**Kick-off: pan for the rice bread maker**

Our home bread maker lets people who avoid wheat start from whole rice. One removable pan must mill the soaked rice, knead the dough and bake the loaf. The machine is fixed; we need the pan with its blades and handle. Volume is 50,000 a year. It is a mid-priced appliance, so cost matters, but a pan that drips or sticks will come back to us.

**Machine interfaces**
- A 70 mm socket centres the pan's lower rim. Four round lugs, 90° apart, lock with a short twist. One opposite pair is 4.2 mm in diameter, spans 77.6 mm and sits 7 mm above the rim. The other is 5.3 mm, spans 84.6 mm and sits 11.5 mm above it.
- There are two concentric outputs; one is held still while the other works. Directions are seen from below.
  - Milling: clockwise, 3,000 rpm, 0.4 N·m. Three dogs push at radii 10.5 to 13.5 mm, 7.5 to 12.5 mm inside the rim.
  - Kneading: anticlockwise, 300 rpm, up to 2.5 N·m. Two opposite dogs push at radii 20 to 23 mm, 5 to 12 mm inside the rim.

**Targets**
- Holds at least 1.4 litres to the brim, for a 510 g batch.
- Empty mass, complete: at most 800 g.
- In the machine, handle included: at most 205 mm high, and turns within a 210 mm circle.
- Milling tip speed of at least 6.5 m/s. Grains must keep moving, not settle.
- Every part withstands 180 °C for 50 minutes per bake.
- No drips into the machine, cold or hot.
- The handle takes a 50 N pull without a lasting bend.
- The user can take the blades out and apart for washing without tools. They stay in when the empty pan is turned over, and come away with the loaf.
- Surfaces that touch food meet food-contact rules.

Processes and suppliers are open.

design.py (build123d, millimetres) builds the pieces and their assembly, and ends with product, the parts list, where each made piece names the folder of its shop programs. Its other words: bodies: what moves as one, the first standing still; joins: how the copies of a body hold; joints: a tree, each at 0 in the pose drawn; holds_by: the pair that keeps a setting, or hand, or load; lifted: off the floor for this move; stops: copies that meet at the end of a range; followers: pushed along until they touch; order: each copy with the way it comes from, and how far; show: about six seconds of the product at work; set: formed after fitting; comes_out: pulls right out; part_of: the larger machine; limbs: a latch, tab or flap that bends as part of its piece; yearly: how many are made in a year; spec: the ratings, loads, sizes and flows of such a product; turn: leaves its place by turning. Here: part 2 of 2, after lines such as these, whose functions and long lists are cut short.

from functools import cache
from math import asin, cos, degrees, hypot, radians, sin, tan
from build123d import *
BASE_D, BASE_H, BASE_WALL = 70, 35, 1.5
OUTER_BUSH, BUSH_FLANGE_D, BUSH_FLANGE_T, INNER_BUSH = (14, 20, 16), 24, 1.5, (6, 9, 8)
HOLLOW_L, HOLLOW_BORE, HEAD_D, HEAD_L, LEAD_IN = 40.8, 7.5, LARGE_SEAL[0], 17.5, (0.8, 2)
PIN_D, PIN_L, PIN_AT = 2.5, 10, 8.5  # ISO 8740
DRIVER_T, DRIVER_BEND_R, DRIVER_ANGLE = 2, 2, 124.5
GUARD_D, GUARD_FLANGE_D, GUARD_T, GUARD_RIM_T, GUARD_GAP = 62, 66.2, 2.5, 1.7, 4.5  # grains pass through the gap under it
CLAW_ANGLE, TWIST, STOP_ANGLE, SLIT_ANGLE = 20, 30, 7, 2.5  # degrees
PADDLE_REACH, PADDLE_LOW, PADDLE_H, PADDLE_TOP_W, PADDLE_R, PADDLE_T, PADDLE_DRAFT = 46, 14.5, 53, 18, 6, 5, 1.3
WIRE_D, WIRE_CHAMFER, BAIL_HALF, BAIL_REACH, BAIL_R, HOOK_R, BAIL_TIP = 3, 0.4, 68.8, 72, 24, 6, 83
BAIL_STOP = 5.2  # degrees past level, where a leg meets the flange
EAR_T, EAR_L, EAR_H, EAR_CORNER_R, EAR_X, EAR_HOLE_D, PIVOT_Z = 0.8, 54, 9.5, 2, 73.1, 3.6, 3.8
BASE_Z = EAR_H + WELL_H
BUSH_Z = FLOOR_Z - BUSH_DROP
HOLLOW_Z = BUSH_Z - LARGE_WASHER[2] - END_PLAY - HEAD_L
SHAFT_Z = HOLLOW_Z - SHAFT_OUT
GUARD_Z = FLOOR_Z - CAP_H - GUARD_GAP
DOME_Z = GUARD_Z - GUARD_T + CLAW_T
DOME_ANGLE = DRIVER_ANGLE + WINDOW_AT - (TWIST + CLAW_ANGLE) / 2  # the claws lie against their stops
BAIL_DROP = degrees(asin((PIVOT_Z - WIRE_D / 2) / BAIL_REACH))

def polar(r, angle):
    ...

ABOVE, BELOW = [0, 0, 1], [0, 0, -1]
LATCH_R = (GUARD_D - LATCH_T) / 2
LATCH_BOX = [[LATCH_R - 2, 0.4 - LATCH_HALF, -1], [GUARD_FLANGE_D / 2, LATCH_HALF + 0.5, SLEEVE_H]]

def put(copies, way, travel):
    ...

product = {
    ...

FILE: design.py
    "joints": [
        {"name": "knead", "type": "hinge", "on": "pan", "moves": "kneader", "at": [0, 0, BUSH_Z + OUTER_BUSH[2] / 2], "axis": ABOVE},
        {"name": "mill", "type": "hinge", "on": "kneader", "moves": "miller", "at": [0, 0, HOLLOW_Z + HOLLOW_L / 2], "axis": BELOW},
        # the blade unit is pushed on by hand, and comes off with the loaf
        {"name": "lift", "type": "slide", "on": "kneader", "moves": "guard", "at": [0, 0, GUARD_Z], "axis": BELOW,
         "range": [0, 30], "comes_out": True, "holds_by": ["Grip ring-1", "Guard-1"]},
        # at the far end the dome lifts off the guard, and the cutter can be taken out for washing
        {"name": "lock", "type": "hinge", "on": "guard", "moves": "dome", "at": [0, 0, DOME_Z], "axis": ABOVE,
         "range": [0, TWIST], "holds_by": ["Guard-1", "Dome-1"]},
        # in use the hub sits on the cross pin; with the pan upside down it sinks against the dome
        {"name": "float", "type": "slide", "on": "miller", "moves": "cutter", "at": [0, 0, SHAFT_Z + PIN_AT], "axis": BELOW,
         "range": [0, 30], "comes_out": True},
        # the sprung hooks also rub in the ears
        {"name": "bail", "type": "hinge", "on": "pan", "moves": "bail", "at": [0, 0, PIVOT_Z], "axis": [1, 0, 0],
         "range": [-BAIL_STOP - BAIL_DROP, 180 + BAIL_STOP - BAIL_DROP], "holds_by": "hand", "lifted": True},
    ],
    "stops": [*({"joint": "bail", "at": at - BAIL_DROP, "between": ["Bail-1", "Pan-1"]} for at in (-BAIL_STOP, 180 + BAIL_STOP)),
              *({"joint": "lock", "at": at, "between": ["Dome-1", "Guard-1"]} for at in (0, TWIST)),
              {"joint": "lift", "at": 0, "between": ["Guard-1", "Hollow shaft-1"]}, {"joint": "float", "at": 0, "between": ["Cutter hub-1", "Cross pin-1"]}],
    "limbs": [{"name": "latch", "of": "Guard-1", "box": LATCH_BOX, "at": [*polar(LATCH_R, DRIVER_ANGLE + TWIST / 2), GUARD_Z - GUARD_T], "axis": BELOW, "range": [0, 5]}],
    "followers": [{"joint": "latch", "between": ["latch", "Dome-1"], "toward": -1}, {"joint": "float", "between": ["Cutter hub-1", "Dome-1"], "toward": 1}],
    "order": [
        {"group": "shafts", "steps": [
            {"put": ["Hollow shaft-1"]}, put("Inner bush-1", BELOW, 20), put("Inner bush-2", ABOVE, 12), put("Small washer-1", BELOW, 10),
            put("Inner shaft-1", BELOW, 50), put("Small seal-1", BELOW, 20), put("Cross pin-1", [1, 0, 0], 14), put("Grip ring-1", BELOW, 25)]},
        {"group": "bearing unit", "steps": [
            {"put": ["Bearing housing-1"]}, put("Outer bush-1", BELOW, 30), put("Large washer-1", BELOW, 14), put("Large seal-1", BELOW, 10),
            put("@shafts", BELOW, 45), put("Gasket-1", ABOVE, 35)]},
        {"group": "coupling", "steps": [{"put": ["Insert-1"]}, put("Coupling-1", ABOVE, 12)]},  # moulded round the insert, not pushed on
        {"group": "cutter", "steps": [{"put": ["Cutter hub-1"]}, put("Cutter-1", ABOVE, 10)]},
        {"group": "blade unit", "steps": [
            {"put": ["Dome-1"]}, put("@cutter", ABOVE, 30), {**put("Guard-1", ABOVE, 12), "turn": {"at": [0, 0, GUARD_Z], "axis": ABOVE, "angle": -TWIST}}]},
        {"put": ["Pan-1"]},
        put("@bearing unit", BELOW, 180),
        put("Base-1", ABOVE, 30),
        put([f"Base screw-{k}" for k in (1, 2, 3)], ABOVE, 45),
        put("Large washer-2", ABOVE, 25),
        put("Wing driver-1", ABOVE, 25),
        {"put": ["Driver clip-1"], "path": [[*polar(-15, DRIVER_ANGLE + 90), 0], [0, 0, 25]]},
        put("Small washer-2", ABOVE, 20),
        put("@coupling", ABOVE, 20),
        put("Bail-1", BELOW, 10),  # its legs are held sprung in until the ears are riveted
        put("Ear-1", [1, 0, 0], 15),
        put("Ear-2", [-1, 0, 0], 15),
        put([f"Rivet-{k}" for k in (1, 2, 3, 4)], BELOW, 12),
        put("@blade unit", BELOW, 140),
    ],
    "spec": {"size": [2 * BAIL_TIP, None, BASE_Z + BASE_H], "grams": 700,
             "hot": {copy: 180 for copy in ("Pan-1", "Base-1", "Bearing housing-1", "Dome-1")},  # the machine's chamber heats the whole pan
             "loads": [{"joint": "knead", "newton_metres": 2.5}, {"joint": "mill", "newton_metres": 0.4},
                       {"on": "Dome-1", "newtons": 66, "way": [*polar(1, DOME_ANGLE + 90), 0], "at": [*polar(-38, DOME_ANGLE), DOME_Z - (PADDLE_LOW + PADDLE_H) / 2]},  # the dough on the paddle
                       {"on": "Bail-1", "newtons": 50, "way": [0, -1, 0], "at": [0, -BAIL_REACH, WIRE_D / 2]}]},  # in use the bail stands upright for this pull
    "show": [{"move": {"mill": 1800}, "seconds": 3, "steady": True}, {"move": {"knead": 720, "mill": 2520}, "seconds": 3, "steady": True}],
}
